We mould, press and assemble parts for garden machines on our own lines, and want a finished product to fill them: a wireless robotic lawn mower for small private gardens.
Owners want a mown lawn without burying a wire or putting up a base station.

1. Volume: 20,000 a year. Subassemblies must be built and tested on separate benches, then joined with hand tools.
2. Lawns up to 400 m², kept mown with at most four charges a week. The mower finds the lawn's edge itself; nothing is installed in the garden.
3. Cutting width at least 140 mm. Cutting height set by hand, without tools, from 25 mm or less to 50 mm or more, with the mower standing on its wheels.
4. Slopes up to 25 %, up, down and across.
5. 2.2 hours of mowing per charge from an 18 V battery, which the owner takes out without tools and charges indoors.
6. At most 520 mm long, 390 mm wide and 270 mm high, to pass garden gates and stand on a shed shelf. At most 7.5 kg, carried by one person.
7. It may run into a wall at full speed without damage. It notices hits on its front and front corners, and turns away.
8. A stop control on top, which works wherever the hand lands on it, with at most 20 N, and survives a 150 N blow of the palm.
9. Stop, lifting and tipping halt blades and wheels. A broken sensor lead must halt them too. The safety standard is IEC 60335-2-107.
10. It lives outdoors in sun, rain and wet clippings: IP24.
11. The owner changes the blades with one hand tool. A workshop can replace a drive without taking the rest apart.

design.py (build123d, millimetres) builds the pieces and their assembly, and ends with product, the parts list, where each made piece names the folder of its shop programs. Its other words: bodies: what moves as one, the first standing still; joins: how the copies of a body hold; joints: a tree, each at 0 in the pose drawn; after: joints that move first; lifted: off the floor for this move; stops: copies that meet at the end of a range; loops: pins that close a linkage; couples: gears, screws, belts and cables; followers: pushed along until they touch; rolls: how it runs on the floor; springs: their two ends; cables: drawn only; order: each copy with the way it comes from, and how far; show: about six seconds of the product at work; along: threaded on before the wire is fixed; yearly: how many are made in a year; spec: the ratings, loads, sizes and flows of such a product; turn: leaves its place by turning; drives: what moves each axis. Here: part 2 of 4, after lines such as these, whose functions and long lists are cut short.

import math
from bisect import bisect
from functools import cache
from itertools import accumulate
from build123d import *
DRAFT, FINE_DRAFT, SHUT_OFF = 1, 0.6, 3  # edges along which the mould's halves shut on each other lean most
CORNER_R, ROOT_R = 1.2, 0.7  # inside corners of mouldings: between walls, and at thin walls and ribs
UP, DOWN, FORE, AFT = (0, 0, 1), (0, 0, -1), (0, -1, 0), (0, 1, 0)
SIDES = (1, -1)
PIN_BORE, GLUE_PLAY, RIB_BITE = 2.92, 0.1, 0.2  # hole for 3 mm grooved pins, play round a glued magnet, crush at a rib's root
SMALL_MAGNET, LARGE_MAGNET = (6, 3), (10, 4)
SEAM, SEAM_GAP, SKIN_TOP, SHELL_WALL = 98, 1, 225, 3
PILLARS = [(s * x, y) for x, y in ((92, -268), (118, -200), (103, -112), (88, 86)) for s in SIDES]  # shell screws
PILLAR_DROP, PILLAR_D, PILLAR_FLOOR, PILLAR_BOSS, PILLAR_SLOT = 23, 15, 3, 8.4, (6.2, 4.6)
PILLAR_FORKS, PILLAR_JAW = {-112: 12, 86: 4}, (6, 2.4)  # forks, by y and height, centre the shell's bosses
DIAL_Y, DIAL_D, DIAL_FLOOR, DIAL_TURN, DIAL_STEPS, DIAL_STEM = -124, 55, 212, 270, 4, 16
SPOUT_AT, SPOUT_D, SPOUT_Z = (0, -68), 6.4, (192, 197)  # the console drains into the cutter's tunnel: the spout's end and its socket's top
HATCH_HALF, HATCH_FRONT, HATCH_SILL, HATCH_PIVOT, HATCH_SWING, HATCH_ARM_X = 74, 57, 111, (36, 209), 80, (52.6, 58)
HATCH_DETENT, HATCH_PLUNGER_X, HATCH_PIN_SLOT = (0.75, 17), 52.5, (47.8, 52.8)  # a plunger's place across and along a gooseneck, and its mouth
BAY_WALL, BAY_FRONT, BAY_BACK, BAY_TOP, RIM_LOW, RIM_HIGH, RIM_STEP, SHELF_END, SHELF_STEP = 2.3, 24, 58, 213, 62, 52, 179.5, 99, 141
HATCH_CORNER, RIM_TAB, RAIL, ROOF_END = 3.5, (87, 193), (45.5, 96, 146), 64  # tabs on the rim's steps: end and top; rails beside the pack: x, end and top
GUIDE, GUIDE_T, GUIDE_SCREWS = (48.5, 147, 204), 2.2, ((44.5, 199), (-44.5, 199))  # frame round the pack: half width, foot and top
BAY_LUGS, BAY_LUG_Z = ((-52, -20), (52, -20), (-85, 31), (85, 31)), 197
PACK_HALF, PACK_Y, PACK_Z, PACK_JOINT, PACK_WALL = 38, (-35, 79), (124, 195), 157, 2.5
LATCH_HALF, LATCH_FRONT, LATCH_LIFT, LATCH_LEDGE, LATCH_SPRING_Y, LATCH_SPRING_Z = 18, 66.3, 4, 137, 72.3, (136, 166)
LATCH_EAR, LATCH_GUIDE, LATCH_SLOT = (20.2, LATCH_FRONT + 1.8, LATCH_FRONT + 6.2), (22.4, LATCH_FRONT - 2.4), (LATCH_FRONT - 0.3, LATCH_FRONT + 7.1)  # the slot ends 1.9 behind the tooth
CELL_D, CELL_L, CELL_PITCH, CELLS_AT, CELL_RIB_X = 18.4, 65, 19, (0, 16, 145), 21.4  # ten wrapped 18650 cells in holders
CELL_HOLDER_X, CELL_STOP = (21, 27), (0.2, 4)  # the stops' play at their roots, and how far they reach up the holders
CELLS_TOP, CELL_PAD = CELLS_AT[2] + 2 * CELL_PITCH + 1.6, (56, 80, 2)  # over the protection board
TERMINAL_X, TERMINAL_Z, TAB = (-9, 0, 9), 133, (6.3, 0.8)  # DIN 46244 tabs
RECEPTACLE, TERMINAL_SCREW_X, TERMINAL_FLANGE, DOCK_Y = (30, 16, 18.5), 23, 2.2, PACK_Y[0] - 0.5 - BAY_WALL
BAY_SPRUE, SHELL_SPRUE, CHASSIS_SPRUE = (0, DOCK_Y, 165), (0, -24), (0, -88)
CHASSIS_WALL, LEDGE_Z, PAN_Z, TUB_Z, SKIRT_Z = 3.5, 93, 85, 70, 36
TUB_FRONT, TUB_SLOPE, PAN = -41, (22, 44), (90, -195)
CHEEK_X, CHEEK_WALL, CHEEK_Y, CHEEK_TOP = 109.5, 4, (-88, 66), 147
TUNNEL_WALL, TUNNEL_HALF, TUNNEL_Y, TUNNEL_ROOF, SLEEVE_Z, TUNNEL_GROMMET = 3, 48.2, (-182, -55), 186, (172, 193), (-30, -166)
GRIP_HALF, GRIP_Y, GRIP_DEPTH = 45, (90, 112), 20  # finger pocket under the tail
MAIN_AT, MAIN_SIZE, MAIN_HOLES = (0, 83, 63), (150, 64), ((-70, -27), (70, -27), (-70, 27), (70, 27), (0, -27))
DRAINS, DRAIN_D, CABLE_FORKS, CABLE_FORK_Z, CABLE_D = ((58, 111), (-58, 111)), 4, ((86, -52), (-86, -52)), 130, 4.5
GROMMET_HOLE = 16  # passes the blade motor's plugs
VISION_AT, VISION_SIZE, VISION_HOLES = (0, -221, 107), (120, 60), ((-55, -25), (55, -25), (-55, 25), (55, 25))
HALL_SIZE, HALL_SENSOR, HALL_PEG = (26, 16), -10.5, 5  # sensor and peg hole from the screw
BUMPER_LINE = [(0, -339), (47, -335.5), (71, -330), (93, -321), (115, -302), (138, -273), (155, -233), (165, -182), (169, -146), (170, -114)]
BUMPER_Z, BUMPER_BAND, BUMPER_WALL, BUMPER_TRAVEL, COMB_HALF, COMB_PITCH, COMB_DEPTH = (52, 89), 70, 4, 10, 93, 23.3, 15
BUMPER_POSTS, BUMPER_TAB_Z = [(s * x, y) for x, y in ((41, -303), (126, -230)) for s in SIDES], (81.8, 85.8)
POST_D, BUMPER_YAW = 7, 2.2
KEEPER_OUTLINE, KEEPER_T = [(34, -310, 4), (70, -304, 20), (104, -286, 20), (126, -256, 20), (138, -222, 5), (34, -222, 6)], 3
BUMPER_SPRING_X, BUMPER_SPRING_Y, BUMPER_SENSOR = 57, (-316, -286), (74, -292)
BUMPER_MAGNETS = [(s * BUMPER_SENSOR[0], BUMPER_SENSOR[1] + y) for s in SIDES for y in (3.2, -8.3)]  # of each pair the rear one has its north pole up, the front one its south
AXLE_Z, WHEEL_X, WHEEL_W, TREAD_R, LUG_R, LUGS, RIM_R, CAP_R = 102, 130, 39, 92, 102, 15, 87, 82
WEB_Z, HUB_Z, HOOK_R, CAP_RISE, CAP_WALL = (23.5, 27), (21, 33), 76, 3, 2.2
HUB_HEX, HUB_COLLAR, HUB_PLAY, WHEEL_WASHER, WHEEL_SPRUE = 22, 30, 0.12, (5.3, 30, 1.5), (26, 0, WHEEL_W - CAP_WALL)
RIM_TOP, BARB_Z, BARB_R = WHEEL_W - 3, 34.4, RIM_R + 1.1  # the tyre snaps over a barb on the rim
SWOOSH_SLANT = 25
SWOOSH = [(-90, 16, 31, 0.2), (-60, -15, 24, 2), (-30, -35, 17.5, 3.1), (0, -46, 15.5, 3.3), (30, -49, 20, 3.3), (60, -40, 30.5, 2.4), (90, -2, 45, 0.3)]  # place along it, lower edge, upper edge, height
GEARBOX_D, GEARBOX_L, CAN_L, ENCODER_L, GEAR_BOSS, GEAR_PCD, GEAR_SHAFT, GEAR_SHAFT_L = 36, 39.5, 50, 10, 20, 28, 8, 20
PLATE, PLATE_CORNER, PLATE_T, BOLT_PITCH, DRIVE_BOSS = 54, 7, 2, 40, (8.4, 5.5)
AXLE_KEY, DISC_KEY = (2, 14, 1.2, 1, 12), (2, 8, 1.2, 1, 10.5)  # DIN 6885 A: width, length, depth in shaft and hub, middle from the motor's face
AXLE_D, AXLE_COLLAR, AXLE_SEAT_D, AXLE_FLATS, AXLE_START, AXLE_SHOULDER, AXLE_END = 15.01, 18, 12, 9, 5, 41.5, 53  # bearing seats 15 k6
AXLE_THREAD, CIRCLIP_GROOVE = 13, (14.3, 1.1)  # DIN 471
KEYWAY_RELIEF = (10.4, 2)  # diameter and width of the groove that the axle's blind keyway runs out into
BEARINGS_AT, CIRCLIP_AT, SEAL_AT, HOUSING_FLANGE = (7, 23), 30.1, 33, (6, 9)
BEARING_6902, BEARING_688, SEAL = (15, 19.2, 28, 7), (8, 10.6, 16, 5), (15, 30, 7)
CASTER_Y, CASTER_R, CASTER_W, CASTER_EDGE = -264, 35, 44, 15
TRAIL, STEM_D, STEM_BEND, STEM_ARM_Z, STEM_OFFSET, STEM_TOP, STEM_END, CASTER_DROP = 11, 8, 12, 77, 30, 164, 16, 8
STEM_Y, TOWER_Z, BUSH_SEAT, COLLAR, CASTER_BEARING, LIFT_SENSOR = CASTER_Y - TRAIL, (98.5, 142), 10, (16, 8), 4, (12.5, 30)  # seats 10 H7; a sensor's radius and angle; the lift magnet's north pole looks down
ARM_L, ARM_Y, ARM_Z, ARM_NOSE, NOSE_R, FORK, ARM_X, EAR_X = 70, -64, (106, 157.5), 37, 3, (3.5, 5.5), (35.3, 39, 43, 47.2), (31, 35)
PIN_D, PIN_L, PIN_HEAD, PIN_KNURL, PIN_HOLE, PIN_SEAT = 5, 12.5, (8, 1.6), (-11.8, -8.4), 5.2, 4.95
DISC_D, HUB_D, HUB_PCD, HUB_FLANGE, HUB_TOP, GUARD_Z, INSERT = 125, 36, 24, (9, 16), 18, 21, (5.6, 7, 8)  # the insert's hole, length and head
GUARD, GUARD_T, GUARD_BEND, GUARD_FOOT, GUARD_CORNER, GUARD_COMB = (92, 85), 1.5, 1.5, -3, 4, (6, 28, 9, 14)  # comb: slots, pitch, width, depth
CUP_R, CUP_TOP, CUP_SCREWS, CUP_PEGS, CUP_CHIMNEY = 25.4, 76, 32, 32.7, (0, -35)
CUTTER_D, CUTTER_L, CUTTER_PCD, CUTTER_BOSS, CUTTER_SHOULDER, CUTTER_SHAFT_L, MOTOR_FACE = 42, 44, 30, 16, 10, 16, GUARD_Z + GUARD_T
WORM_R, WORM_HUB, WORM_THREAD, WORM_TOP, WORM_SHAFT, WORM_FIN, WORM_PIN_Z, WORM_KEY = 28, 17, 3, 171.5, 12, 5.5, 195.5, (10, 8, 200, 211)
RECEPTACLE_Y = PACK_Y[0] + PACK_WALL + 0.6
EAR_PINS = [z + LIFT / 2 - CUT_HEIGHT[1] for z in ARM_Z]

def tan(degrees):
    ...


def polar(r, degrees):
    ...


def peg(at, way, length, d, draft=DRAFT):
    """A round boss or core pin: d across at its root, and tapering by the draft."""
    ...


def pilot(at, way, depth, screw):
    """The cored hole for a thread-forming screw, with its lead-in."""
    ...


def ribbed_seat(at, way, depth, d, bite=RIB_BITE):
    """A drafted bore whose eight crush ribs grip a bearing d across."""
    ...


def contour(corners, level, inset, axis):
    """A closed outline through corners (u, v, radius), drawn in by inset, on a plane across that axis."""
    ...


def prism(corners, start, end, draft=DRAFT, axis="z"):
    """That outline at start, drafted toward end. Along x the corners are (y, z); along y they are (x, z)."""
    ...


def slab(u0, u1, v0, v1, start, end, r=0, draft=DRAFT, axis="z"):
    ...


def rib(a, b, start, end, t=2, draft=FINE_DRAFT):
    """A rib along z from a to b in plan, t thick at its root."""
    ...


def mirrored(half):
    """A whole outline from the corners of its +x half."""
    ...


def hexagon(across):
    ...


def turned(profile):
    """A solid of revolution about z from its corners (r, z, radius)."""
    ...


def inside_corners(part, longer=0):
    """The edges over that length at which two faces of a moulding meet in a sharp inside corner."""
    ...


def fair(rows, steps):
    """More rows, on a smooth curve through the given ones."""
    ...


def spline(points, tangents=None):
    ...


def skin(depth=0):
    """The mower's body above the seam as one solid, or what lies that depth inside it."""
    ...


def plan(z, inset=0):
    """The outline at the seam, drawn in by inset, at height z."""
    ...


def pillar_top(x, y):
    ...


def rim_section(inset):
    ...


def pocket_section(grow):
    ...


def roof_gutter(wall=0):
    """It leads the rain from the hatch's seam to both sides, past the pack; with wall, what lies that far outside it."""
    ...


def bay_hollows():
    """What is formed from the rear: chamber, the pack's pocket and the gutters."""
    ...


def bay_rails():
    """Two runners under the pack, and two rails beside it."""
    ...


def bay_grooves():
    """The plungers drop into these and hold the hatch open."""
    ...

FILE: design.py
def bay_cross_holes():
    """What a slide forms from above: the roof's gutter, the slots for the hatch's pins, and the latch's slot, which pierces the shelf only."""
    y, z = HATCH_PIVOT
    slots = [prism([(y - 1.9, 235), (y - 1.55, z - 1.55, 1.5), (y + 1.55, z - 1.55, 1.5), (y + 1.9, 235)], s * HATCH_PIN_SLOT[0], s * HATCH_PIN_SLOT[1], 0, "x") for s in SIDES]
    return slots + [roof_gutter(), slab(-9, 9, *LATCH_SLOT, PACK_Z[0] - 5, 235, 0, -0.55)]


@cache
def bay_blank():
    """The bay before it is trimmed to the shell."""
    outer, sill, lug_end = HATCH_HALF + 1.2 + BAY_WALL, HATCH_SILL - BAY_WALL + 0.4, BAY_LUGS[0][1] - 6
    with BuildPart() as bay:
        add(prism(mirrored([(outer, sill, CORNER_R + BAY_WALL), (outer, BAY_TOP)]), BAY_FRONT, 135, -0.5, "y"))
        add(prism(rim_section(BAY_WALL), BAY_FRONT - 1, BAY_BACK - BAY_WALL, 0.5, "y").cut(roof_gutter(BAY_WALL)), mode=Mode.SUBTRACT)  # cored from the front
        add(prism(pocket_section(BAY_WALL), DOCK_Y, BAY_BACK, -0.5, "y"))
        for x, y in BAY_LUGS:  # lugs
            s = math.copysign(1, x)
            root, start, end = (outer - 1, BAY_FRONT, 135) if y > 0 else (PACK_HALF - 8, lug_end, BAY_BACK)
            add(slab(s * root, x + s * 6, BAY_LUG_Z + 0.08, BAY_LUG_Z + 2.92, start, end, 0, -0.55, "y"))
        add(bay_hollows(), mode=Mode.SUBTRACT)
        fillet([e for e in inside_corners(bay.part) if round((e @ 0.5).Y) not in (BAY_FRONT, lug_end)], CORNER_R)
        add(bay_rails())
        add([peg((s * TERMINAL_SCREW_X, DOCK_Y, TERMINAL_Z), FORE, 6, 6.4) for s in SIDES] + [peg(BAY_SPRUE, FORE, 6, 4.6)])
        add([peg((x, BAY_BACK - 1, z), FORE, 8, 6.4) for x, z in GUIDE_SCREWS])
        add([slab(x - 1.9, x + 1.9, y - 10, y + 1.9, BAY_LUG_Z - 1, BAY_LUG_Z + 4, 1.8, 0) for x, y in BAY_LUGS], mode=Mode.SUBTRACT)  # the lugs' slots
        add(slab(BAY_WALL + 0.3 - RIM_HIGH, RIM_HIGH - BAY_WALL - 0.3, BAY_TOP - 5, BAY_TOP + 5, ROOF_END, 135, 0, -0.5, "y"), mode=Mode.SUBTRACT)  # the roof's end
        add(bay_grooves() + bay_cross_holes() + [pilot((x, BAY_BACK, z), FORE, 7, 2.9) for x, z in GUIDE_SCREWS], mode=Mode.SUBTRACT)
        add([pilot((s * TERMINAL_SCREW_X, DOCK_Y - 6, TERMINAL_Z), AFT, 7.2, 2.9) for s in SIDES], mode=Mode.SUBTRACT)
        add(slab(-15.2, 15.2, TERMINAL_Z - 6.2, TERMINAL_Z + 6.2, DOCK_Y - 1, DOCK_Y + BAY_WALL + 1, 1, 0, "y"), mode=Mode.SUBTRACT)  # window for the terminals
    return bay.part


def make_battery_bay():
    with BuildPart() as bay:
        add(bay_blank())
        add(skin(SHELL_WALL + 0.5), mode=Mode.INTERSECT)
    return bay.part


def make_pack_guide():
    """The frame that leads the pack into its pocket."""
    (half, foot, top), face = GUIDE, BAY_BACK + GUIDE_T
    with BuildPart() as guide:
        add(slab(-half, half, foot, top, BAY_BACK, face, 2, 2, "y"))
        add(prism(pocket_section(0.8), BAY_BACK, face, -20, "y"), mode=Mode.SUBTRACT)
        add([peg((x, BAY_BACK, z), AFT, GUIDE_T, 3.2, 0) for x, z in GUIDE_SCREWS], mode=Mode.SUBTRACT)
    return guide.part


def make_terminal_block():
    """Its origin lies on the face that bears on the bay's bosses; the blades point to +z."""
    with BuildPart() as block:
        with BuildSketch():
            RectangleRounded(2 * TERMINAL_SCREW_X + 9, 14, 3)
        extrude(amount=-TERMINAL_FLANGE, taper=DRAFT)
        with BuildSketch():
            RectangleRounded(30, 12, 1.5)
        extrude(amount=6 + BAY_WALL, taper=DRAFT)
        add([slab(x - 3.2, x + 3.2, -4.2, 4.2, -TERMINAL_FLANGE, 4, 0.8) for x in TERMINAL_X], mode=Mode.SUBTRACT)  # pockets for the potting
        add([slab(x - TAB[1] / 2 - 0.05, x + TAB[1] / 2 + 0.05, -TAB[0] / 2 - 0.05, TAB[0] / 2 + 0.05, 3, 10, 0, 0) for x in TERMINAL_X], mode=Mode.SUBTRACT)
        with Locations(*((s * TERMINAL_SCREW_X, 0) for s in SIDES)):
            Hole(1.6)
    return block.part


TERMINAL_OUTLINE = [(0, -3.15), (13.5, -3.15), (15, -2.2), (15, 2.2), (13.5, 3.15), (0, 3.15), (0, 3.9), (-5, 3.9), (-5, 3.15), (-10, 3.15), (-11, 2.4), (-11, -2.4), (-10, -3.15), (-5, -3.15), (-5, -3.9), (0, -3.9)]
TERMINAL_HOLE = (-8.3, 1.7)


def make_terminal_blade():
    with BuildPart() as blade:
        with BuildSketch():
            Polygon(*TERMINAL_OUTLINE, align=None)
            with Locations((TERMINAL_HOLE[0], 0)):
                Circle(TERMINAL_HOLE[1] / 2, mode=Mode.SUBTRACT)
        extrude(amount=TAB[1])
    return blade.part


def pack_half(end, wall=0):
    """The pack's case from its joint up or down to end, with its rear edge cut off."""
    way = math.copysign(1, end - PACK_JOINT)
    box = slab(-PACK_HALF + wall, PACK_HALF - wall, PACK_Y[0] + wall, PACK_Y[1] - wall, PACK_JOINT, end - way * wall, 6 - wall)
    rear, z = PACK_Y[1] - 1.1 * wall, end - way * wall
    if way > 0:
        return box & prism([(-50, 100), (rear + 12, 100), (rear + 12, z - 22), (rear - 11, z + 1), (-50, z + 1)], -50, 50, 0, "x") & prism(mirrored([(PACK_HALF + 0.5 - wall, 100), (PACK_HALF + 0.5 - wall, z + 0.01, 9 - wall)]), -50, 90, 0, "y")
    return box & prism([(-50, 200), (rear + 9, 200), (rear + 9, z + 46), (rear - 9, z - 1), (-50, z - 1)], -50, 50, 0, "x")


def pack_lip(grow):
    inset = PACK_WALL / 2 - grow
    return slab(-PACK_HALF + inset, PACK_HALF - inset, PACK_Y[0] + inset, PACK_Y[1] - inset, PACK_JOINT, PACK_JOINT + 1.5, 6 - inset)


def pack_slots():
    return [slab(x - 0.9, x + 0.9, TERMINAL_Z - 4, TERMINAL_Z + 4, PACK_Y[0] + PACK_WALL + 1, PACK_Y[0] - 1, 0, -3, "y") for x in TERMINAL_X]


def latch_way():
    return slab(-LATCH_HALF - 0.3, LATCH_HALF + 0.3, LATCH_FRONT - 0.3, 95, PACK_Z[0] - 1, PACK_JOINT + 3, 0, -0.5)


def pack_tray():
    """The base's outside. Its rear face leans more than the others, since the mould shuts across the latch's way there."""
    return pack_half(PACK_Z[0]) & slab(-50, 50, -50, PACK_Y[1] - 0.05, PACK_JOINT, PACK_Z[0] - 1, 0, SHUT_OFF)


def make_pack_base():
    floor, pocket_end, x = PACK_Z[0] + PACK_WALL, RECEPTACLE_Y + RECEPTACLE[1] + 1, CELL_RIB_X
    (guide_x, guide_y), (ear_x, *ear_y) = LATCH_GUIDE, LATCH_EAR
    with BuildPart() as base:
        add([pack_tray(), pack_lip(-0.03)])
        add([pack_half(PACK_Z[0], PACK_WALL), slab(-PACK_HALF + PACK_WALL, PACK_HALF - PACK_WALL, PACK_Y[0] + PACK_WALL, PACK_Y[1] - PACK_WALL, PACK_JOINT, PACK_JOINT + 2, 6 - PACK_WALL, -DRAFT)], mode=Mode.SUBTRACT)
        add(slab(-guide_x, guide_x, guide_y, 90, floor, PACK_JOINT, 0, FINE_DRAFT) & pack_half(PACK_Z[0], 1))  # the latch's guide
        add([rib((s * x, PACK_Y[0] + 1.5), (s * x, guide_y + 1), floor, CELLS_AT[2]) for s in SIDES] + [rib((-x, y), (x, y), floor, CELLS_AT[2]) for y in (20, 48)])  # carry the cells
        gaps = [CELLS_AT[1] + k * CELL_PITCH / 2 for k in (-3, -1, 1, 3)]
        add([rib((s * (CELL_HOLDER_X[1] + CELL_STOP[0]), y), (s * (PACK_HALF - 1.5), y), floor, CELLS_AT[2] + CELL_STOP[1]) for s in SIDES for y in gaps])  # stops that rise between the cells, beside their holders
        add([rib((-x, pocket_end), (x, pocket_end), floor, floor + 8)] + [rib((s * 16, PACK_Y[0] + 1.5), (s * 16, pocket_end), floor, floor + 8) for s in SIDES])
        corners = inside_corners(base.part).filter_by_position(Axis.Z, floor - 1, PACK_JOINT - 1)
        fillet([e for e in corners if abs((e @ 0.5).X) > RECEPTACLE[0] / 2 + 0.5 or (e @ 0.5).Y > pocket_end], CORNER_R)  # all but the receptacle's seat
        add(latch_way(), mode=Mode.SUBTRACT)
        add([slab(-ear_x - 0.2, ear_x + 0.2, *ear_y, LATCH_LEDGE, PACK_JOINT + 0.01, 0, -0.5), *pack_slots()], mode=Mode.SUBTRACT)
    return base.part


def latch_room():
    """The cover's hollow over the latch."""
    half, front, rear = LATCH_GUIDE[0] - 1.8, LATCH_GUIDE[1] + 1.8, PACK_Y[1] - PACK_WALL
    room = prism([(front, PACK_JOINT - 1), (rear, PACK_JOINT - 1), (rear - 0.5, PACK_Z[1] - 12.4), (front + 0.4, PACK_Z[1] - 2.3)], -30, 30, 0, "x") & slab(-half, half, 50, 90, PACK_JOINT - 1, PACK_Z[1], 0, 0.55)
    return room.solid().fillet(ROOT_R, room.edges().filter_by_position(Axis.Z, PACK_JOINT, PACK_Z[1]))


def make_pack_cover():
    ceiling, x, y = PACK_Z[1] - PACK_WALL, LATCH_GUIDE[0] - 0.3, LATCH_GUIDE[1] + 0.3
    with BuildPart() as cover:
        add(pack_half(PACK_Z[1]))
        add(pack_half(PACK_Z[1], PACK_WALL), mode=Mode.SUBTRACT)
        add(slab(-x, x, y, 90, PACK_JOINT, PACK_Z[1], 0, -0.55) & pack_half(PACK_Z[1], 1))  # wall round the latch, welded to the base's guide so that the cells' room is shut
        add([rib((s * (x - 4), PACK_Y[0] + 1), (s * (x - 4), y + 1), ceiling + 1, CELLS_TOP + 0.7 * CELL_PAD[2]) for s in SIDES])  # press the pad on the cells
        fillet(inside_corners(cover.part), CORNER_R)
        add([slab(u - w / 2, u + w / 2, PACK_Y[1] - 1, PACK_Y[1] + 3, PACK_JOINT, PACK_JOINT + 25) for u, w in ((0, 3), *((s * u, w) for u, w in ((7, 3), (14, 3), (21, 2.4), (27, 2.4)) for s in SIDES))])  # grip
        fillet(inside_corners(cover.part).filter_by_position(Axis.Y, PACK_Y[1] - 1, PACK_Y[1]).filter_by_position(Axis.Z, PACK_JOINT, PACK_JOINT + 24), ROOT_R)
        add([latch_room(), pack_lip(0.03).cut(slab(-30, 30, 50, PACK_Y[1] - PACK_WALL - 0.1, PACK_JOINT, PACK_JOINT + 2, 0, -DRAFT))], mode=Mode.SUBTRACT)
        seat = [peg((0, LATCH_SPRING_Y, ceiling), DOWN, ceiling - LATCH_SPRING_Z[1] + 19.5, 4.7, FINE_DRAFT), rib((-5, LATCH_SPRING_Y), (5, LATCH_SPRING_Y), ceiling, LATCH_SPRING_Z[1])]  # for the spring
        add([p.cut(prism([(PACK_Y[1] + 11, PACK_Z[1] - 22), (PACK_Y[1] - 12, PACK_Z[1] + 1), (100, 200)], -9, 9, 0, "x")) for p in seat])
    return cover.part


def latch_body(wall=0):
    front, top = LATCH_FRONT + wall, PACK_JOINT - LATCH_LIFT
    return prism([(front, PACK_Z[0] + 3 + wall), (74.5 - wall, PACK_Z[0] + 3 + wall), (82 - wall, top - 7), (82.2 - wall, top + wall), (front - 0.3, top + wall)], -20, 20, 0, "x") \
        & slab(-LATCH_HALF + wall, LATCH_HALF - wall, 50, 100, top + wall, 110, 0, FINE_DRAFT)


def make_pack_latch():
    top = PACK_JOINT - LATCH_LIFT
    with BuildPart() as latch:
        add([latch_body(), slab(-LATCH_HALF + 0.5, LATCH_HALF - 0.5, 81, 84, top, top - 4, 0.8)])
        add([slab(s * (LATCH_HALF - 1), s * LATCH_EAR[0], *LATCH_EAR[1:], top, LATCH_LEDGE, 0, 0.5) for s in SIDES])  # ears
        add(prism([(LATCH_FRONT + 0.5, PACK_Z[0] + 3.5), (LATCH_FRONT + 0.6, PACK_Z[0] + 0.5), (LATCH_FRONT + 4.4, PACK_Z[0] - 3.6), (LATCH_FRONT + 5.2, PACK_Z[0] - 3.6), (LATCH_FRONT + 5.3, PACK_Z[0] + 3.5)], -8, 8, 0, "x"))  # tooth
        add(latch_body(2), mode=Mode.SUBTRACT)
        add([rib((0, LATCH_FRONT + 1), (0, 75), PACK_Z[0] + 4.5, LATCH_SPRING_Z[0], 2.4), peg((0, LATCH_SPRING_Y, PACK_Z[0] + 4.5), UP, 13, 4.2, FINE_DRAFT)])  # spring seat
    return latch.part


# ---------------------------------------------------------------- chassis and bumper

def tub(wall=0, top=SEAM):
    """The chassis below the seam: its outside, or what lies that wall inside it."""
    lean = 0.5 if wall else 0
    sides = Solid.make_loft([plan(SKIRT_Z + wall, 8 + wall / 3), plan(SKIRT_Z + 1.6 + wall * 0.8, 4.6 + wall * 0.7), plan(SKIRT_Z + 6 + lean, 2.6 + wall), plan(top, wall)], True)
    side_view = [(-340, LEDGE_Z + wall), (TUB_FRONT - 1 + wall, LEDGE_Z + wall, 4 + wall), (TUB_FRONT + wall, TUB_Z + wall, 8 - wall), (TUB_SLOPE[0] + wall / 2, TUB_Z + wall, 8 + wall),
                 (TUB_SLOPE[1] + 3 + wall / 2, SKIRT_Z - 4 + wall), (140, SKIRT_Z - 5), (140, top + 1), (-340, top + 1)]
    pan = slab(-PAN[0] + wall, PAN[0] - wall, PAN[1] + wall, TUB_FRONT + 25, LEDGE_Z + 1 + wall, PAN_Z + wall, 22 - wall, 20)
    return (sides & prism(side_view, -170, 170, 0, "x")).fuse(pan)


def tunnel(wall=0):
    """The cutter's room, open below, or what lies that wall outside it."""
    return prism(mirrored([(TUNNEL_HALF + wall, TUNNEL_Y[0] - wall, 20 + wall), (TUNNEL_HALF + wall, TUNNEL_Y[1] + wall, 2 + wall)]), PAN_Z + wall / 3, TUNNEL_ROOF + wall, FINE_DRAFT)


def floor_under(y):
    return LEDGE_Z if y < TUB_FRONT else SKIRT_Z


def pillar(x, y, wall=0):
    """The bore of a screw pillar, open below, or what lies that wall outside it."""
    top = pillar_top(x, y) - PILLAR_FLOOR + wall * PILLAR_FLOOR / 2.3
    return peg((x, y, top), DOWN, top - floor_under(y) - wall / 2, PILLAR_D - 4.6 + 2 * wall, -FINE_DRAFT)


def cheek_inside(z):
    return CHEEK_X - CHEEK_WALL + (z - TUB_Z) * tan(0.5)


def tunnel_outside(z):
    return TUNNEL_HALF + TUNNEL_WALL - (z - PAN_Z - 1) * tan(FINE_DRAFT)


def drive_bosses(side):
    """Four screw bosses on the outside of a cheek."""
    return [peg((side * CHEEK_X, u, AXLE_Z + v), (side, 0, 0), DRIVE_BOSS[1], DRIVE_BOSS[0]) for u, v in bolt_places()]


def chassis_side_cuts(side):
    """The flat of a cheek, and the holes across the chassis on that side."""
    out, face = (side, 0, 0), side * CHEEK_X
    cuts = [slab(*CHEEK_Y, 20, CHEEK_TOP + 5, face, side * 135, 0, -DRAFT, "x").cut(*drive_bosses(side)), peg((side * 100, 0, AXLE_Z), out, 12, GEARBOX_D + 0.5, 0), peg((face - side * 1.9, 0, AXLE_Z), out, 3, GEARBOX_D + 2.5, 0)]
    cuts += [pilot((face + side * DRIVE_BOSS[1], u, AXLE_Z + v), (-side, 0, 0), DRIVE_BOSS[1] + CHEEK_WALL + 1, 4.2) for u, v in bolt_places()]
    return cuts + [peg((side * 100, ARM_Y, ARM_Z[0]), out, 12, 10, 0)] + [peg((side * (TUNNEL_HALF - 2), ARM_Y, z), out, 8, PIN_HOLE, 0) for z in ARM_Z]


def pillar_place(x, y):
    """A pillar's top. Its slot and its fork point at the dial, which so stays over the worm however shell and chassis shrink."""
    return Plane((x, y, pillar_top(x, y)), x_dir=(-x, DIAL_Y - y, 0), z_dir=UP).location


def pillar_slot(x, y):
    with BuildPart() as slot:
        with BuildSketch():
            SlotOverall(*PILLAR_SLOT)
        extrude(amount=-PILLAR_FLOOR)
    return slot.part.moved(pillar_place(x, y))


def pillar_fork(x, y):
    """Two jaws that lead the shell's boss in; the tall forks engage before the dial meets the worm."""
    r, high, (wide, t) = PILLAR_BOSS / 2 + 0.15, PILLAR_FORKS[y], PILLAR_JAW
    section = [(r, 0), (r + t, 0), (r + t - high * tan(FINE_DRAFT), high), (r + 1, high), (r + high * tan(FINE_DRAFT), high - 2)]
    jaw = prism(section, -wide, wide, 0, "x") & slab(-wide / 2, wide / 2, 0, PILLAR_D, 0, high)
    return [jaw.moved(pillar_place(x, y) * Rot(0, 0, turn)) for turn in (0, 180)]


def grip_pocket(wall=0):
    """Room for four fingers under the tail, or what lies that wall outside it."""
    return slab(-GRIP_HALF - wall, GRIP_HALF + wall, GRIP_Y[0] - wall, GRIP_Y[1] + wall, SKIRT_Z + wall / 2, SKIRT_Z + GRIP_DEPTH + wall, 8 + wall, 2)


# The Hall boards: the middle of the screw's hole, and the way from the sensor to it
LIFT_BOARDS = [(Vector(0, STEM_Y) + Vector(*polar(LIFT_SENSOR[0] - HALL_SENSOR, angle)), angle) for angle in (LIFT_SENSOR[1], 180 - LIFT_SENSOR[1])]
HALL_BOARDS = [((s * BUMPER_SENSOR[0], BUMPER_SENSOR[1] - HALL_SENSOR, LEDGE_Z + 9), 90) for s in SIDES] + [((at.X, at.Y, STEM_TOP - 2), angle) for at, angle in LIFT_BOARDS]
MAIN_SCREWS = [(MAIN_AT[0] + x, MAIN_AT[1] + y, MAIN_AT[2]) for x, y in MAIN_HOLES]
VISION_SCREWS = [(VISION_AT[0] + x, VISION_AT[1] + y, VISION_AT[2]) for x, y in VISION_HOLES]


def board_bosses():
    """Top of each boss under a board, and the floor that it stands on."""
    ahead = [*VISION_SCREWS, *(at for at, _ in HALL_BOARDS)]
    return [(at, SKIRT_Z + CHASSIS_WALL) for at in MAIN_SCREWS] + [(at, LEDGE_Z + CHASSIS_WALL) for at in ahead]


def cable_fork(x, y):
    """A post whose slot holds a cable that runs along y."""
    slot = prism([(x + u, CABLE_FORK_Z + v) for u, v in mirrored([(CABLE_D / 2, -CABLE_D / 2 - 0.1), (CABLE_D / 2 + 0.2, 7)])], y - 3, y + 3, 0, "y")
    return rib((x - 6.5, y), (x + 6.5, y), PAN_Z + 2, CABLE_FORK_Z + 6, 3).cut(slot, below_floor())


@cache
def chassis_moulding():
    floor, roof, rest = LEDGE_Z + CHASSIS_WALL, TUNNEL_ROOF + TUNNEL_WALL, LEDGE_Z - BUMPER_TAB_Z[1] - 0.3
    with BuildPart() as chassis:
        add(tub())
        add(tub(CHASSIS_WALL).cut(*(slab(s * cheek_inside(TUB_Z), s * 140, CHEEK_Y[0] - 3.5, CHEEK_Y[1] + 3.5, 30, SEAM + 1, 0, 0.5).moved(Pos(-s * 40 * tan(0.5), 0, 0)) for s in SIDES)), mode=Mode.SUBTRACT)
        # Cheeks that carry the drives, turned out at their ends toward the shell
        for s in SIDES:
            inner = cheek_inside(SEAM)
            add(prism([(s * inner, CHEEK_Y[0] - 3), (s * (CHEEK_X + 3.4), CHEEK_Y[0] - 3), (s * (CHEEK_X + 1), CHEEK_Y[1] + 3), (s * inner, CHEEK_Y[1] + 3)], SEAM, CHEEK_TOP, 0.5))
        add([tunnel(TUNNEL_WALL), grip_pocket(3), *(pillar(x, y, 2.3) for x, y in PILLARS)])
        add([tunnel(), grip_pocket()], mode=Mode.SUBTRACT)
        fillet([e for e in inside_corners(chassis.part) if round((e @ 0.5).Z) != SEAM], CORNER_R)
        add([*drive_bosses(1), *drive_bosses(-1), *(jaw for x, y in PILLARS if y in PILLAR_FORKS for jaw in pillar_fork(x, y))])
        add([peg((0, STEM_Y, floor), UP, TOWER_Z[0] + 3 - floor, 29, 10), peg((0, STEM_Y, floor), UP, TOWER_Z[1] - floor, 16.4, FINE_DRAFT)])
        ribs = [((s * x0, y0), (s * x1, y1), z0, z1) for s in SIDES for x0, y0, x1, y1, z0, z1 in (
            (49.5, -112, 97, -112, PAN_Z + 2, 106), (49.5, -160, 112, -196, PAN_Z + 2, 106), (20, -184, 20, -265, PAN_Z + 2, 102), (20, -256, 86, -265, floor, 101), (97, -262, 116, -206, floor, 106),
            (30, TUB_FRONT + 3, 30, TUB_SLOPE[0] + 2, TUB_Z + 2, 78), (72, TUB_FRONT + 3, 72, TUB_SLOPE[0] + 2, TUB_Z + 2, 78))]
        add([rib(a, b, z0, z1, 2.2).cut(below_floor()) for a, b, z0, z1 in ribs] + [rib(*(tuple(Vector(0, STEM_Y) + Vector(*polar(r, angle)))[:2] for r in (6.5, 21)), floor, TOWER_Z[1] - 4, 2.4) for _, angle in LIFT_BOARDS])
        add([peg(at, DOWN, at[2] - z, 6, -FINE_DRAFT) for at, z in board_bosses()] + [cable_fork(*p) for p in CABLE_FORKS])
        pegs = [(*at, *polar(HALL_PEG, angle + 180)) for at, angle in HALL_BOARDS]
        add([rib((x, y), (x + 1.3 * u, y + 1.3 * v), floor, z, 2.2 + (z - floor) * 2 * tan(FINE_DRAFT)) for x, y, z, u, v in pegs] + [peg((x + u, y + v, z), UP, 2.2, 1.9) for x, y, z, u, v in pegs])
        add([peg((*p, floor), UP, 2.5, 7) for p in BUMPER_POSTS] + [peg((*CHASSIS_SPRUE, roof), UP, SPOUT_Z[1] - roof, 6), peg((*SPOUT_AT, roof), UP, SPOUT_Z[1] - roof, SPOUT_D + 6)])
        add([*(pillar(x, y) for x, y in PILLARS), peg((0, STEM_Y, LEDGE_Z), UP, TOWER_Z[0] - LEDGE_Z, 23, 10)], mode=Mode.SUBTRACT)
        # Sleeve for the worm; its lowest part is a sector that ends the dial's turn
        add([peg((0, DIAL_Y, roof), UP, SLEEVE_Z[1] - roof, 19), peg((0, DIAL_Y, TUNNEL_ROOF), DOWN, TUNNEL_ROOF - SLEEVE_Z[0] - 5, 19), worm_stop()])
        # Posts, rests and spring boxes of the bumper
        add([peg((*p, BUMPER_TAB_Z[0] - 0.1), UP, LEDGE_Z - BUMPER_TAB_Z[0] + 0.1, POST_D, -FINE_DRAFT) for p in BUMPER_POSTS] + [peg((s * 96, -283, LEDGE_Z), DOWN, rest, 8).cut(peg((s * 96, -283, LEDGE_Z - rest), UP, rest, 4)) for s in SIDES])
        add([rib((x - half, y), (x + half, y), LEDGE_Z, BUMPER_TAB_Z[1] + 0.3) for (x, y), half in zip(BUMPER_POSTS, (7.5, 7.5, 10.5, 10.5))])
        for s in SIDES:
            x, back = s * BUMPER_SPRING_X, BUMPER_SPRING_Y[1]
            add(slab(x - 5.5, x + 5.5, back - 18, back + 2.2, LEDGE_Z, BUMPER_TAB_Z[1] + 0.3).cut(slab(x - 3.4, x + 3.4, back - 20, back, LEDGE_Z, BUMPER_TAB_Z[1], 0, -FINE_DRAFT)))
        holes = [pilot(at, DOWN, min(at[2] - z + 1.2, 24), 2.9) for at, z in board_bosses()] + [pilot((*p, BUMPER_TAB_Z[0] - 0.1), UP, 13.3, 3.5) for p in BUMPER_POSTS]
        holes += [pillar_slot(x, y) for x, y in PILLARS] + [peg((*TUNNEL_GROMMET, roof), DOWN, TUNNEL_WALL, GROMMET_HOLE, 0)]
        holes += [peg((0, STEM_Y, z), way, *core) for z, way in zip(TOWER_Z, (UP, DOWN)) for core in (((TOWER_Z[1] - TOWER_Z[0]) / 2, BUSH_SEAT - 0.5, 0.55), (0.8, BUSH_SEAT + 0.8, 45))]
        holes += [peg((0, DIAL_Y, SLEEVE_Z[0]), UP, SLEEVE_Z[1] - SLEEVE_Z[0], WORM_SHAFT + 0.6, 0.5)]
        holes += [peg((*SPOUT_AT, SPOUT_Z[1]), DOWN, SPOUT_Z[1] - TUNNEL_ROOF, SPOUT_D + 1.4), *(peg((*p, SKIRT_Z), UP, CHASSIS_WALL + 1, DRAIN_D) for p in DRAINS)]
        add(holes + chassis_side_cuts(1) + chassis_side_cuts(-1), mode=Mode.SUBTRACT)
    return chassis.part


def make_chassis():
    with BuildPart() as chassis:
        add(chassis_moulding())
        add(peg((0, STEM_Y, TOWER_Z[0]), UP, TOWER_Z[1] - TOWER_Z[0], BUSH_SEAT, 0), mode=Mode.SUBTRACT)  # both seats of the caster's bushes, reamed in line
    return chassis.part


@cache
def below_floor():
    """What lies under the middle of the floor."""
    return slab(-130, 130, -300, TUB_FRONT - 5, 60, LEDGE_Z + 1.5, 0, 0).cut(slab(-PAN[0] + 1.5, PAN[0] - 1.5, PAN[1] + 1.5, 0, LEDGE_Z + 2.5, PAN_Z + 1.5, 20.5, 20))

def worm_stop():
    """Two faces, a dial's turn and a fin's thickness apart."""
    a, b = Vector(*polar(1, -90)), Vector(*polar(1, -90 + DIAL_TURN))
    na, nb = Vector(a.Y, -a.X) * (WORM_FIN / 2), Vector(-b.Y, b.X) * (WORM_FIN / 2)
    corners = [tuple(Vector(0, DIAL_Y) + p)[:2] for p in (na + nb, na + a * 14, (a + b) * 14, nb + b * 14)]
    return prism(corners, SLEEVE_Z[0], SLEEVE_Z[0] + 6, 0) & peg((0, DIAL_Y, TUNNEL_ROOF), DOWN, TUNNEL_ROOF - SLEEVE_Z[0], 18.8)


def bumper_line(z, inset):
    """The bumper's front at that height, closed across its back."""
    points = [Vector(x, y) for x, y in fair([(-x, y) for x, y in BUMPER_LINE[:0:-1]] + BUMPER_LINE, 1)]
    points = [points[0] + Vector(0, 16), *points, points[-1] + Vector(0, 16)]
    ways = [Vector(0, -1), *(((b - a).normalized() + (c - b).normalized()).normalized() for a, b, c in zip(points, points[1:], points[2:])), Vector(0, 1)]
    run = [0, *accumulate((b - a).length for a, b in zip(points, points[1:]))]
    points = [Vector(p.X - w.Y * inset, p.Y + w.X * inset, z) for p, w in zip(points, ways)]
    return Wire([Edge.make_spline(points, parameters=run), Edge.make_line(points[-1], points[0])])


@cache
def bumper_body(wall=0):
    """The solid within the bumper's face, with its rounded top edge and slanted ends."""
    (low, high), end = BUMPER_Z, BUMPER_LINE[-1][1]
    levels = [(low, wall), (high - 3.5 - wall / 3, 1.6 + wall), (high - 1 - wall * 0.75, 2.7 + wall * 0.75), (high - wall, 5.2 + wall / 3)]
    return Solid.make_loft([bumper_line(z, inset) for z, inset in levels], True) & prism([(-350, low), (end - 1 - wall, low), (end - 12 - wall, high + 1), (-350, high + 1)], -180, 180, 0, "x")


@cache
def bumper_front(x):
    return bumper_line(0, 0).closest_points(Edge.make_line((x, -400, 0), (x, -250, 0)))[0].Y


@cache
def bumper_within(inset):
    return Solid.make_loft([bumper_line(BUMPER_Z[0] - 1, inset + 0.5), bumper_line(BUMPER_Z[1] + 1, inset - 0.5)], True)


def bumper_window():
    """The gap for the comb; the mould's parting steps up along its ends."""
    return slab(-COMB_HALF, COMB_HALF, -400, -290, BUMPER_Z[0] - 1, BUMPER_BAND, 0, SHUT_OFF)


def bumper_shelf():
    """Round the nose, clear of the caster and of the shell's screws."""
    half = [(175, -345), (175, -180), (150, -180, 4), (112, -216, 6), (112, -254, 10), (104, -272, 8), (80, -280, 10), (33, -282, 4), (33, -318, 16)]
    return prism([*half, *((-c[0], *c[1:]) for c in half[::-1])], *BUMPER_TAB_Z[::-1])


def comb_rib(x, tip):
    """It runs up the bumper's face and over its top edge."""
    y, high = bumper_front(x), BUMPER_Z[1]
    return prism([(y - 1.5, tip), (y - 0.3, high + 0.6, 4), (y + 9, high + 0.6), (y + 9, high - 1), (y + 3.4, high - 1), (y + 2, tip)], -200, 200, 0, "x") & slab(x - 1.5, x + 1.5, -350, -300, tip, high + 1, 0, FINE_DRAFT)


def comb_tooth(x):
    y, (low, high) = bumper_front(x), BUMPER_Z
    tooth = [(y - 1.5, BUMPER_BAND), (y - 1, low, 4), (y + COMB_DEPTH - 2, low, 9), (y + COMB_DEPTH - 1.3, BUMPER_TAB_Z[1] + 1), (y + 3.3, BUMPER_TAB_Z[1] + 1), (y + 1.5, BUMPER_BAND)]
    return prism(tooth, -200, 200, 0, "x") & slab(x - 1.7, x + 1.7, -350, -300, high, low - 1, 0, FINE_DRAFT)


def make_bumper():
    with BuildPart() as bumper:
        add(bumper_body())
        add([bumper_body(BUMPER_WALL), bumper_within(11)], mode=Mode.SUBTRACT)  # leaves the top flange and the end returns
        add([comb_rib(k * COMB_PITCH, BUMPER_Z[0] if abs(k) == 4 else BUMPER_BAND) for k in range(-4, 5)])
        add(bumper_window(), mode=Mode.SUBTRACT)
        add([comb_tooth(k * COMB_PITCH) for k in range(-3, 4)])
        add(bumper_shelf() & bumper_within(8))
        add([rib((s * BUMPER_SPRING_X - 4.5, BUMPER_SPRING_Y[0] - 1.1), (s * BUMPER_SPRING_X + 4.5, BUMPER_SPRING_Y[0] - 1.1), BUMPER_TAB_Z[1], LEDGE_Z - 0.6, 2.2) for s in SIDES])  # spring seats
        add([rib((s * BUMPER_SPRING_X, BUMPER_SPRING_Y[0] - 1.1), (s * BUMPER_SPRING_X, BUMPER_SPRING_Y[0] - 7), BUMPER_TAB_Z[1], LEDGE_Z - 1.6) for s in SIDES])  # and their gussets
        (d, height), top = LARGE_MAGNET, BUMPER_TAB_Z[1] + 6
        add([slab(x - d / 2 - 1.7, x + d / 2 + 1.7, front - d / 2 - 1.7, rear + d / 2 + 1.7, BUMPER_TAB_Z[1], top, 6) for (x, rear), (_, front) in (BUMPER_MAGNETS[:2], BUMPER_MAGNETS[2:])])
        add([peg((*p, top), DOWN, depth, bore, 0) for p in BUMPER_MAGNETS for depth, bore in ((height, d + GLUE_PLAY), (6, d - 2))], mode=Mode.SUBTRACT)
        # Only the front posts guide it, each by its slot's inner edge, so it swings as well as slides; the rear windows are the stops
        r, swing = POST_D / 2 + 0.05, (BUMPER_POSTS[2][1] - BUMPER_POSTS[0][1]) * tan(BUMPER_YAW) + 0.5
        for (x, y), s, (inner, outer, spare) in zip(BUMPER_POSTS, 2 * SIDES, 2 * [(0.3, 1.5, 0.5)] + 2 * [(swing, swing, 0)]):
            add(slab(x - s * (r + inner), x + s * (r + outer), y - r - BUMPER_TRAVEL, y + r + spare, BUMPER_TAB_Z[0] - 1, BUMPER_TAB_Z[1] + 1, POST_D / 2, 0), mode=Mode.SUBTRACT)
    return bumper.part


KEEPER_HOLES = [(*BUMPER_POSTS[0], 3.8), (*BUMPER_POSTS[2], 3.8), (*PILLARS[0], 12)]


def make_bumper_keeper():
    """It carries the bumper's shelf, ties two posts together, keeps grass out of the slots and weights the nose; the large hole passes a shell screw."""
    with BuildPart() as keeper:
        with BuildSketch():
            add(Face(contour(KEEPER_OUTLINE, 0, 0, "z")))
            for x, y, d in KEEPER_HOLES:
                with Locations((x, y)):
                    Circle(d / 2, mode=Mode.SUBTRACT)
        extrude(amount=KEEPER_T, dir=UP)
    return keeper.part


# ---------------------------------------------------------------- drive wheels, built along z

def rim_keys(draft):
    return [slab(RIM_R - 1.5, RIM_R + 1.8, -2, 2, BARB_Z, 0, 0, draft).rotate(Axis.Z, 360 / LUGS * k) for k in range(LUGS)]


def lug(start, end, tip_start, tip_end):
    return Solid.make_loft([contour([(-w, a), (w, a), (w, b), (-w, b)], r, 0, "x") for r, w, a, b in ((TREAD_R - 1, 5.8, start, end), (LUG_R, 2.4, tip_start, tip_end))], True)


def make_tyre():
    middle = WHEEL_W / 2
    with BuildPart() as tyre:
        with BuildSketch(Plane.XZ):
            Polygon((BARB_R, BARB_Z + 0.4), (BARB_R, BARB_Z), (RIM_R - 0.15, BARB_Z), (RIM_R - 0.15, 1), (RIM_R + 0.6, 0), (TREAD_R - 0.3, 0), (TREAD_R, middle), (TREAD_R - 0.3, WHEEL_W - 1.2), (TREAD_R - 1.5, WHEEL_W),
                    (CAP_R + 0.4, WHEEL_W), (CAP_R + 0.4, RIM_TOP), (RIM_R - 0.15, RIM_TOP), align=None)
        revolve(axis=Axis.Z)
        with PolarLocations(0, LUGS):
            add(lug(middle - 3, WHEEL_W - 0.01, middle, WHEEL_W - 1.2))
        with PolarLocations(0, LUGS, 180 / LUGS):
            add(lug(0.01, middle + 3, 1.2, middle))
        add(rim_keys(0), mode=Mode.SUBTRACT)
    return tyre.part


def hub_bore(start, end):
    """A sliding fit, as sintered and plated, on the axle's seat and its two flats."""
    flat = (AXLE_FLATS + HUB_PLAY) / 2
    return peg((0, 0, start), UP, end - start, AXLE_SEAT_D + HUB_PLAY, 0) & slab(-flat, flat, -AXLE_SEAT_D, AXLE_SEAT_D, start, end, 0, 0)


def make_wheel_hub():
    """The wheel's screw clamps it to the axle's shoulder; its hexagon drives the wheel, which lies between its collar and the washer."""
    with BuildPart() as hub:
        with BuildSketch(Plane.XY.offset(HUB_Z[0])):
            Circle(HUB_COLLAR / 2)
        extrude(amount=WEB_Z[0] - HUB_Z[0])
        with BuildSketch(Plane.XY.offset(WEB_Z[0])):
            RegularPolygon(HUB_HEX / 2, 6, major_radius=False)
        extrude(amount=HUB_Z[1] - WEB_Z[0])
        add(hub_bore(*HUB_Z), mode=Mode.SUBTRACT)
    return hub.part


def make_wheel():
    (under, over), seat, r = WEB_Z, WHEEL_W - CAP_WALL, (WEB_Z[1] - WEB_Z[0]) / 2
    with BuildPart() as wheel:
        add(turned([(0, under), (19.2, under, CORNER_R), (19.4, 12), (21.2, 12), (21.4, under, CORNER_R), (RIM_R - 3.5, under, r), (RIM_R - 3.1, 0), (RIM_R - 0.2, 0), (RIM_R + 0.15, BARB_Z), (BARB_R, BARB_Z), (BARB_R, BARB_Z + 0.4),
                    (RIM_R - 0.15, RIM_TOP), (RIM_R - 2.6, RIM_TOP), (RIM_R - 2.8, over), (HUB_COLLAR / 2 + 0.1, over), (HUB_COLLAR / 2, HUB_Z[1]), (0, HUB_Z[1])]))
        with PolarLocations(0, 12, 15):  # ribs under the cap
            add([rib((HUB_COLLAR / 2 - 0.6, 0), (RIM_R - 2, 0), over, HUB_Z[1], 2.2), rib((CAP_R - 8, 0), (CAP_R, 0), over, seat, 2.2)])
        add(turned([(47, over), (49.2, over), (49.1, HUB_Z[1]), (47.1, HUB_Z[1])]))
        add(peg((*WHEEL_SPRUE[:2], over), UP, seat - over, 5))  # post under the cap, where the sprue enters
        fillet(inside_corners(wheel.part).filter_by_position(Axis.Z, over - 0.1, HUB_Z[1] - 0.1), CORNER_R)
        add(rim_keys(0.55))
        with PolarLocations(0, 4):  # windows for the cap's hooks
            add(slab(HOOK_R - 3.6, HOOK_R + 0.1, -6.3, 6.3, under, over, 0, -DRAFT), mode=Mode.SUBTRACT)
        add([prism(hexagon(HUB_HEX - 0.08), under + 0.6, HUB_Z[1], -0.55), prism(hexagon(HUB_HEX - 0.08), under + 0.6, under, -45)], mode=Mode.SUBTRACT)
    return wheel.part


def dome_z(r):
    """The cap's dome over its rim."""
    ball = (CAP_R ** 2 + CAP_RISE ** 2) / (2 * CAP_RISE)
    return math.sqrt(ball ** 2 - r ** 2) - ball + CAP_RISE


def cap_face():
    """All that lies under the cap's face: a shallow dome, and the swoosh across it."""
    reach, sections = CAP_R + 8, []
    for u, lower, upper, height in SWOOSH:
        arcs = [[Vector(u, v := a + (b - a) * s, dome_z(math.hypot(u, v)) + 4 * rise * s * (1 - s)) for s in (0, 0.25, 0.5, 0.75, 1)] for a, b, rise in ((-reach, lower, 0), (lower, upper, height), (upper, reach, 0))]
        sections.append(Wire([*map(spline, arcs), *Wire.make_polygon([arcs[-1][-1], (u, reach, -12), (u, -reach, -12), arcs[0][0]], False).edges()]))
    return Solid.make_loft(sections).rotate(Axis.Z, SWOOSH_SLANT)


def make_wheel_cap():
    """Its origin lies in the plane of the wheel's outer face."""
    catch = WEB_Z[0] - WHEEL_W
    with BuildPart() as cap:
        add(cap_face() & peg((0, 0, -CAP_WALL), UP, 12, 2 * CAP_R))
        add(cap_face().moved(Pos(0, 0, 0.2 - CAP_WALL)) & peg((0, 0, -CAP_WALL - 1), UP, 12, 2 * CAP_R - 4), mode=Mode.SUBTRACT)
        with PolarLocations(0, 4):  # snap hooks
            add(prism([(HOOK_R - 2, -0.3), (HOOK_R - 1.7, catch - 3), (HOOK_R - 0.6, catch - 3), (HOOK_R + 0.8, catch - 0.6), (HOOK_R + 0.8, catch), (HOOK_R, catch), (HOOK_R, -CAP_WALL), (CAP_R - 1, -CAP_WALL), (CAP_R - 1, -0.6)], -7, 7, 0, "y")
                & slab(HOOK_R - 5, CAP_R + 2, -6, 6, 0, catch - 4))
    return cap.part


def groove(d, width):
    return turned([(d / 2, 0), (d, 0), (d, width), (d / 2, width)])


def keyway(key, start, end):
    """Its place in a hub on an 8 mm shaft, at +x."""
    return slab(0, GEAR_SHAFT / 2 + key[3], -key[0] / 2, key[0] / 2, start, end, 0, 0)


def make_axle():
    with BuildPart() as axle:
        with BuildSketch(Plane.XZ):
            Polygon((0, AXLE_START), *AXLE_PROFILE, (0, AXLE_END), align=None)
        revolve(axis=Axis.Z)
        with Locations((0, 0, CIRCLIP_AT)):
            add(groove(*CIRCLIP_GROOVE), mode=Mode.SUBTRACT)
        add([slab(s * AXLE_FLATS / 2, s * 10, -10, 10, AXLE_SHOULDER, AXLE_END + 1, 0, 0) for s in SIDES], mode=Mode.SUBTRACT)
        add(drilled((0, 0, AXLE_START), UP, GEAR_SHAFT, AXLE_SOCKET, 7.8, AXLE_SOCKET + 1.5), mode=Mode.SUBTRACT)
        add(drilled((0, 0, AXLE_END), DOWN, 5, AXLE_THREAD, 4.2, AXLE_THREAD + 3), mode=Mode.SUBTRACT)
        add(peg((0, 0, AXLE_START + AXLE_SOCKET), DOWN, KEYWAY_RELIEF[1], KEYWAY_RELIEF[0], 0), mode=Mode.SUBTRACT)
        add(keyway(AXLE_KEY, AXLE_START, GEAR_SHAFT_L), mode=Mode.SUBTRACT)
    return axle.part


AXLE_SOCKET = GEAR_SHAFT_L - AXLE_START + 1.5
AXLE_PROFILE = [(AXLE_COLLAR / 2 - 0.4, AXLE_START), (AXLE_COLLAR / 2, AXLE_START + 0.4), (AXLE_COLLAR / 2, BEARINGS_AT[0]), (AXLE_D / 2, BEARINGS_AT[0]), (AXLE_D / 2, AXLE_SHOULDER - 1.2),
                (AXLE_D / 2 - 0.5, AXLE_SHOULDER), (AXLE_SEAT_D / 2, AXLE_SHOULDER), (AXLE_SEAT_D / 2, AXLE_END - 0.6), (AXLE_SEAT_D / 2 - 0.6, AXLE_END)]


def drilled(at, way, d, depth, drill, drill_depth):
    """A reamed or tapped hole, with its countersink and the drill's point below it."""
    profile = [(0, 0), (d / 2 + 0.4, 0), (d / 2, 0.4), (d / 2, depth), (drill / 2, depth), (drill / 2, drill_depth), (0, drill_depth + drill / 2 / tan(70))]
    return turned(profile).moved(Plane(at, z_dir=way).location)


PLATE_HOLE = DRIVE_BOSS[0] + 0.6


def bolt_places():
    return [(a * BOLT_PITCH / 2, b * BOLT_PITCH / 2) for a in SIDES for b in SIDES]


def make_motor_plate():
    """It floats round the cheek's bosses until the screws are tight, so the shaft in the axle's socket centres the gearbox."""
    with BuildPart() as plate:
        with BuildSketch():
            RectangleRounded(PLATE, PLATE, PLATE_CORNER)
            Circle(GEAR_BOSS / 2 + 0.05, mode=Mode.SUBTRACT)
            with PolarLocations(GEAR_PCD / 2, 4, 45):
                Circle(1.7, mode=Mode.SUBTRACT)
            with Locations(*bolt_places()):
                Circle(PLATE_HOLE / 2, mode=Mode.SUBTRACT)
        extrude(amount=PLATE_T)
    return plate.part


def make_axle_housing():
    (under, over), (outside, width) = HOUSING_FLANGE, BEARING_6902[2:]
    end, seal, top = SEAL_AT + SEAL[2], SEAL[1] / 2 - 0.05, BEARINGS_AT[1] + width + 0.3
    with BuildPart() as housing:
        with BuildSketch(Plane.XY.offset(under)):
            RectangleRounded(PLATE, PLATE, PLATE_CORNER)
        extrude(amount=over - under, taper=DRAFT)
        add([turned([(17.6, PLATE_T), (20, PLATE_T), (20.1, under), (17.5, under)]), peg((0, 0, over), UP, end - over, 35, FINE_DRAFT)])
        add([peg((*p, under), DOWN, under - PLATE_T, DRIVE_BOSS[0] + 4.6).cut(peg((*p, under), DOWN, under - PLATE_T, DRIVE_BOSS[0] + 0.1, -2)) for p in bolt_places()])  # feet round the cheek's bosses
        with PolarLocations(0, 4):
            add(prism([(16.5, over), (26, over), (16.5, over + 11)], -2, 2, 0, "y") & slab(15, 28, -1.2, 1.2, over, over + 12))
        with BuildSketch(Plane.XZ):
            Polygon((0, under), (13.1, under), (12.9, BEARINGS_AT[1]), (12.9, top), (outside / 2 + 0.3, top), (outside / 2 + 0.5, SEAL_AT), (seal - 0.11, SEAL_AT), (seal, end - 0.9), (seal + 0.3, end), (0, end), align=None)
        revolve(axis=Axis.Z, mode=Mode.SUBTRACT)
        add([ribbed_seat((0, 0, under), UP, BEARINGS_AT[0] + width - under, outside), ribbed_seat((0, 0, top), DOWN, top - BEARINGS_AT[1], outside)], mode=Mode.SUBTRACT)
        with Locations(*bolt_places()):
            Hole(2.25)
    return housing.part


# ---------------------------------------------------------------- caster

def stem_path():
    """Corners of the stem's centre line, from its top; the origin lies on the ground under the swivel."""
    return [Vector(0, 0, STEM_TOP), Vector(0, 0, STEM_ARM_Z), Vector(-STEM_OFFSET, 0, STEM_ARM_Z), Vector(-STEM_OFFSET, TRAIL, CASTER_R), Vector(STEM_END, TRAIL, CASTER_R)]


def make_caster_stem():
    with BuildPart() as stem:
        with BuildLine() as path:
            FilletPolyline(*stem_path(), radius=STEM_BEND)
        with BuildSketch(Plane.XY.offset(STEM_TOP)):
            Circle(STEM_D / 2)
        sweep(path=path.wire())
        chamfer([e for f in stem.faces().filter_by(GeomType.PLANE) for e in f.edges()], 0.6)
    return stem.part


def make_caster_half():
    """Half the wheel, from its middle plane up along z."""
    half, wall = CASTER_W / 2, 3.4
    boss = CASTER_BEARING + BEARING_688[3]
    with BuildPart() as wheel:
        add(turned([(15.4, half), (CASTER_R - 0.4, half, CASTER_EDGE), (CASTER_R, 0), (CASTER_R - wall, 0), (CASTER_R - wall - 0.4, half - wall, CASTER_EDGE - wall), (17.4, half - wall), (17.1, boss - 5),
                    (10.1, boss - 5), (10, 0), (6.9, 0), (7.1, boss), (10.3, boss), (10.4, boss - 2.6), (14.8, boss - 2.6)]))
        with PolarLocations(0, 12):  # spokes in the hub's recess
            add(prism([(10, boss - 3), (15.6, boss - 3), (15.6, half - 1), (12.5, half - 1), (12, boss), (10, boss)], -2, 2, 0, "y") & slab(5, 20, -0.9, 0.9, boss - 3, half, 0, FINE_DRAFT))
        add(ribbed_seat((0, 0, boss), DOWN, BEARING_688[3], BEARING_688[2], 0.14), mode=Mode.SUBTRACT)
        with PolarLocations(0, 2):  # pegs and sockets that locate the two halves
            add([peg((*polar(24.5, a), 0), UP, half - 2.4, d, -FINE_DRAFT) for a, d in ((45, 3.6), (-45, 5.6))])
            add(peg((*polar(24.5, 45), 0), DOWN, 3, 2.9))
            add(peg((*polar(24.5, -45), 0), UP, 18, 3, 0.55), mode=Mode.SUBTRACT)
    return wheel.part



GUARD_FLAT = [size - GUARD_T - GUARD_BEND for size in GUARD]
GUARD_HOLES = [(0, 0, CUTTER_BOSS + 0.2), *((*polar(CUTTER_PCD / 2, a), 3.4) for a in range(0, 360, 90)), *((*polar(CUP_SCREWS, a), 3.8) for a in range(45, 360, 90)), *((s * CUP_PEGS, 0, 3) for s in SIDES)]
COMB_SLOTS = [(k - (GUARD_COMB[0] - 1) / 2) * GUARD_COMB[1] for k in range(GUARD_COMB[0])]


def guard_skirt(reach, half):
    """A flange bent down from the edge at y = reach, twice half long."""
    corner, top = reach + GUARD_BEND, GUARD_Z + GUARD_T
    with BuildPart() as skirt:
        with BuildSketch(Plane.YZ):
            with Locations((reach, GUARD_Z - GUARD_BEND)):
                Circle(GUARD_BEND + GUARD_T)
                Circle(GUARD_BEND, mode=Mode.SUBTRACT)
                Rectangle(top, top, align=Align.MIN, mode=Mode.INTERSECT)
            with Locations((corner, GUARD_FOOT)):
                Rectangle(GUARD_T, GUARD_Z - GUARD_BEND - GUARD_FOOT, align=Align.MIN)
        extrude(amount=half, both=True)
        fillet(skirt.edges().filter_by(Axis.Y).group_by(Axis.Z)[0], GUARD_CORNER)
    return skirt.part


def make_guard_plate():
    """Steel, skirted all round, with a comb in front for the grass. The motor stands on it, and the disc's draught cools it."""
    (half, length), (_, _, width, depth) = GUARD_FLAT, GUARD_COMB
    with BuildPart() as guard:
        with BuildSketch(Plane.XY.offset(GUARD_Z)):
            Rectangle(2 * half, 2 * length)
            for x, y, d in GUARD_HOLES:
                with Locations((x, y)):
                    Circle(d / 2, mode=Mode.SUBTRACT)
        extrude(amount=GUARD_T)
        with PolarLocations(0, 2):
            add([guard_skirt(length, half), guard_skirt(half, length).rotate(Axis.Z, 90)])
        with BuildSketch(Plane.XZ.offset(length)):
            with Locations(*((x, GUARD_FOOT) for x in COMB_SLOTS)):
                SlotOverall(2 * depth, width, 90)
        extrude(amount=GUARD_BEND + GUARD_T, mode=Mode.SUBTRACT)
    return guard.part


def cup_body(wall=0):
    base = GUARD_Z + GUARD_T
    bell = turned([(0, base), (CUP_R - wall, base), (CUP_R - 0.6 - wall, CUP_TOP - wall, 4 - wall), (0, CUP_TOP - wall)])
    (x, y), half = CUP_CHIMNEY, GROMMET_HOLE / 2 + 3.3 - wall
    return bell.fuse(slab(x - half, x + half, y - half, 0, base, CUP_TOP - 22 - wall * 1.25, half - 0.5, FINE_DRAFT))


def cup_cross_holes():
    return [peg((s * (EAR_X[0] - 1), 0, z), (s, 0, 0), 8, PIN_SEAT, 0) for s in SIDES for z in EAR_PINS]


def make_motor_cup():
    base = GUARD_Z + GUARD_T
    with BuildPart() as cup:
        add(cup_body())
        for s in SIDES:  # ears for the lift arms
            blade = prism([(-11, base), (11, base), (10, CUP_TOP), (6.5, EAR_PINS[1] + 6.5, 6), (-6.5, EAR_PINS[1] + 6.5, 6), (-10, CUP_TOP)], s * 25, s * 40, 0, "x")
            add(blade & prism([(s * (EAR_X[0] - 0.6), base), (s * EAR_X[1], base), (s * EAR_X[1], 130), (s * (EAR_X[0] + 0.4), 130)], -20, 20, 0, "y"))
            add([rib((s * (CUP_R - 4), y), (s * (EAR_X[0] + 1), y), base, CUP_TOP - 5, 2.6) for y in (-8, 8)] + [peg((s * CUP_PEGS, 0, base), DOWN, GUARD_T - 0.2, 2.9, 3)])
        with PolarLocations(0, 4, 45):
            add([peg((CUP_SCREWS, 0, base), UP, 14, 7.4), rib((CUP_R - 1, 0), (CUP_SCREWS - 2, 0), base, base + 14)])
            add(pilot((CUP_SCREWS, 0, base), UP, 12.2, 3.5), mode=Mode.SUBTRACT)
        fillet([e for e in inside_corners(cup.part) if abs((e % 0.5).Z) > 0.9 and (e @ 0.5).Z > base], ROOT_R)
        add([cup_body(2.4), peg((*CUP_CHIMNEY, CUP_TOP - 22), DOWN, 4, GROMMET_HOLE, 0), *cup_cross_holes()], mode=Mode.SUBTRACT)
    return cup.part


def arm_cross_holes():
    return [peg((s * 34, y, 0), (s, 0, 0), 40, d, 0) for s in SIDES for y, d in ((0, PIN_SEAT), (-ARM_L, PIN_HOLE))]
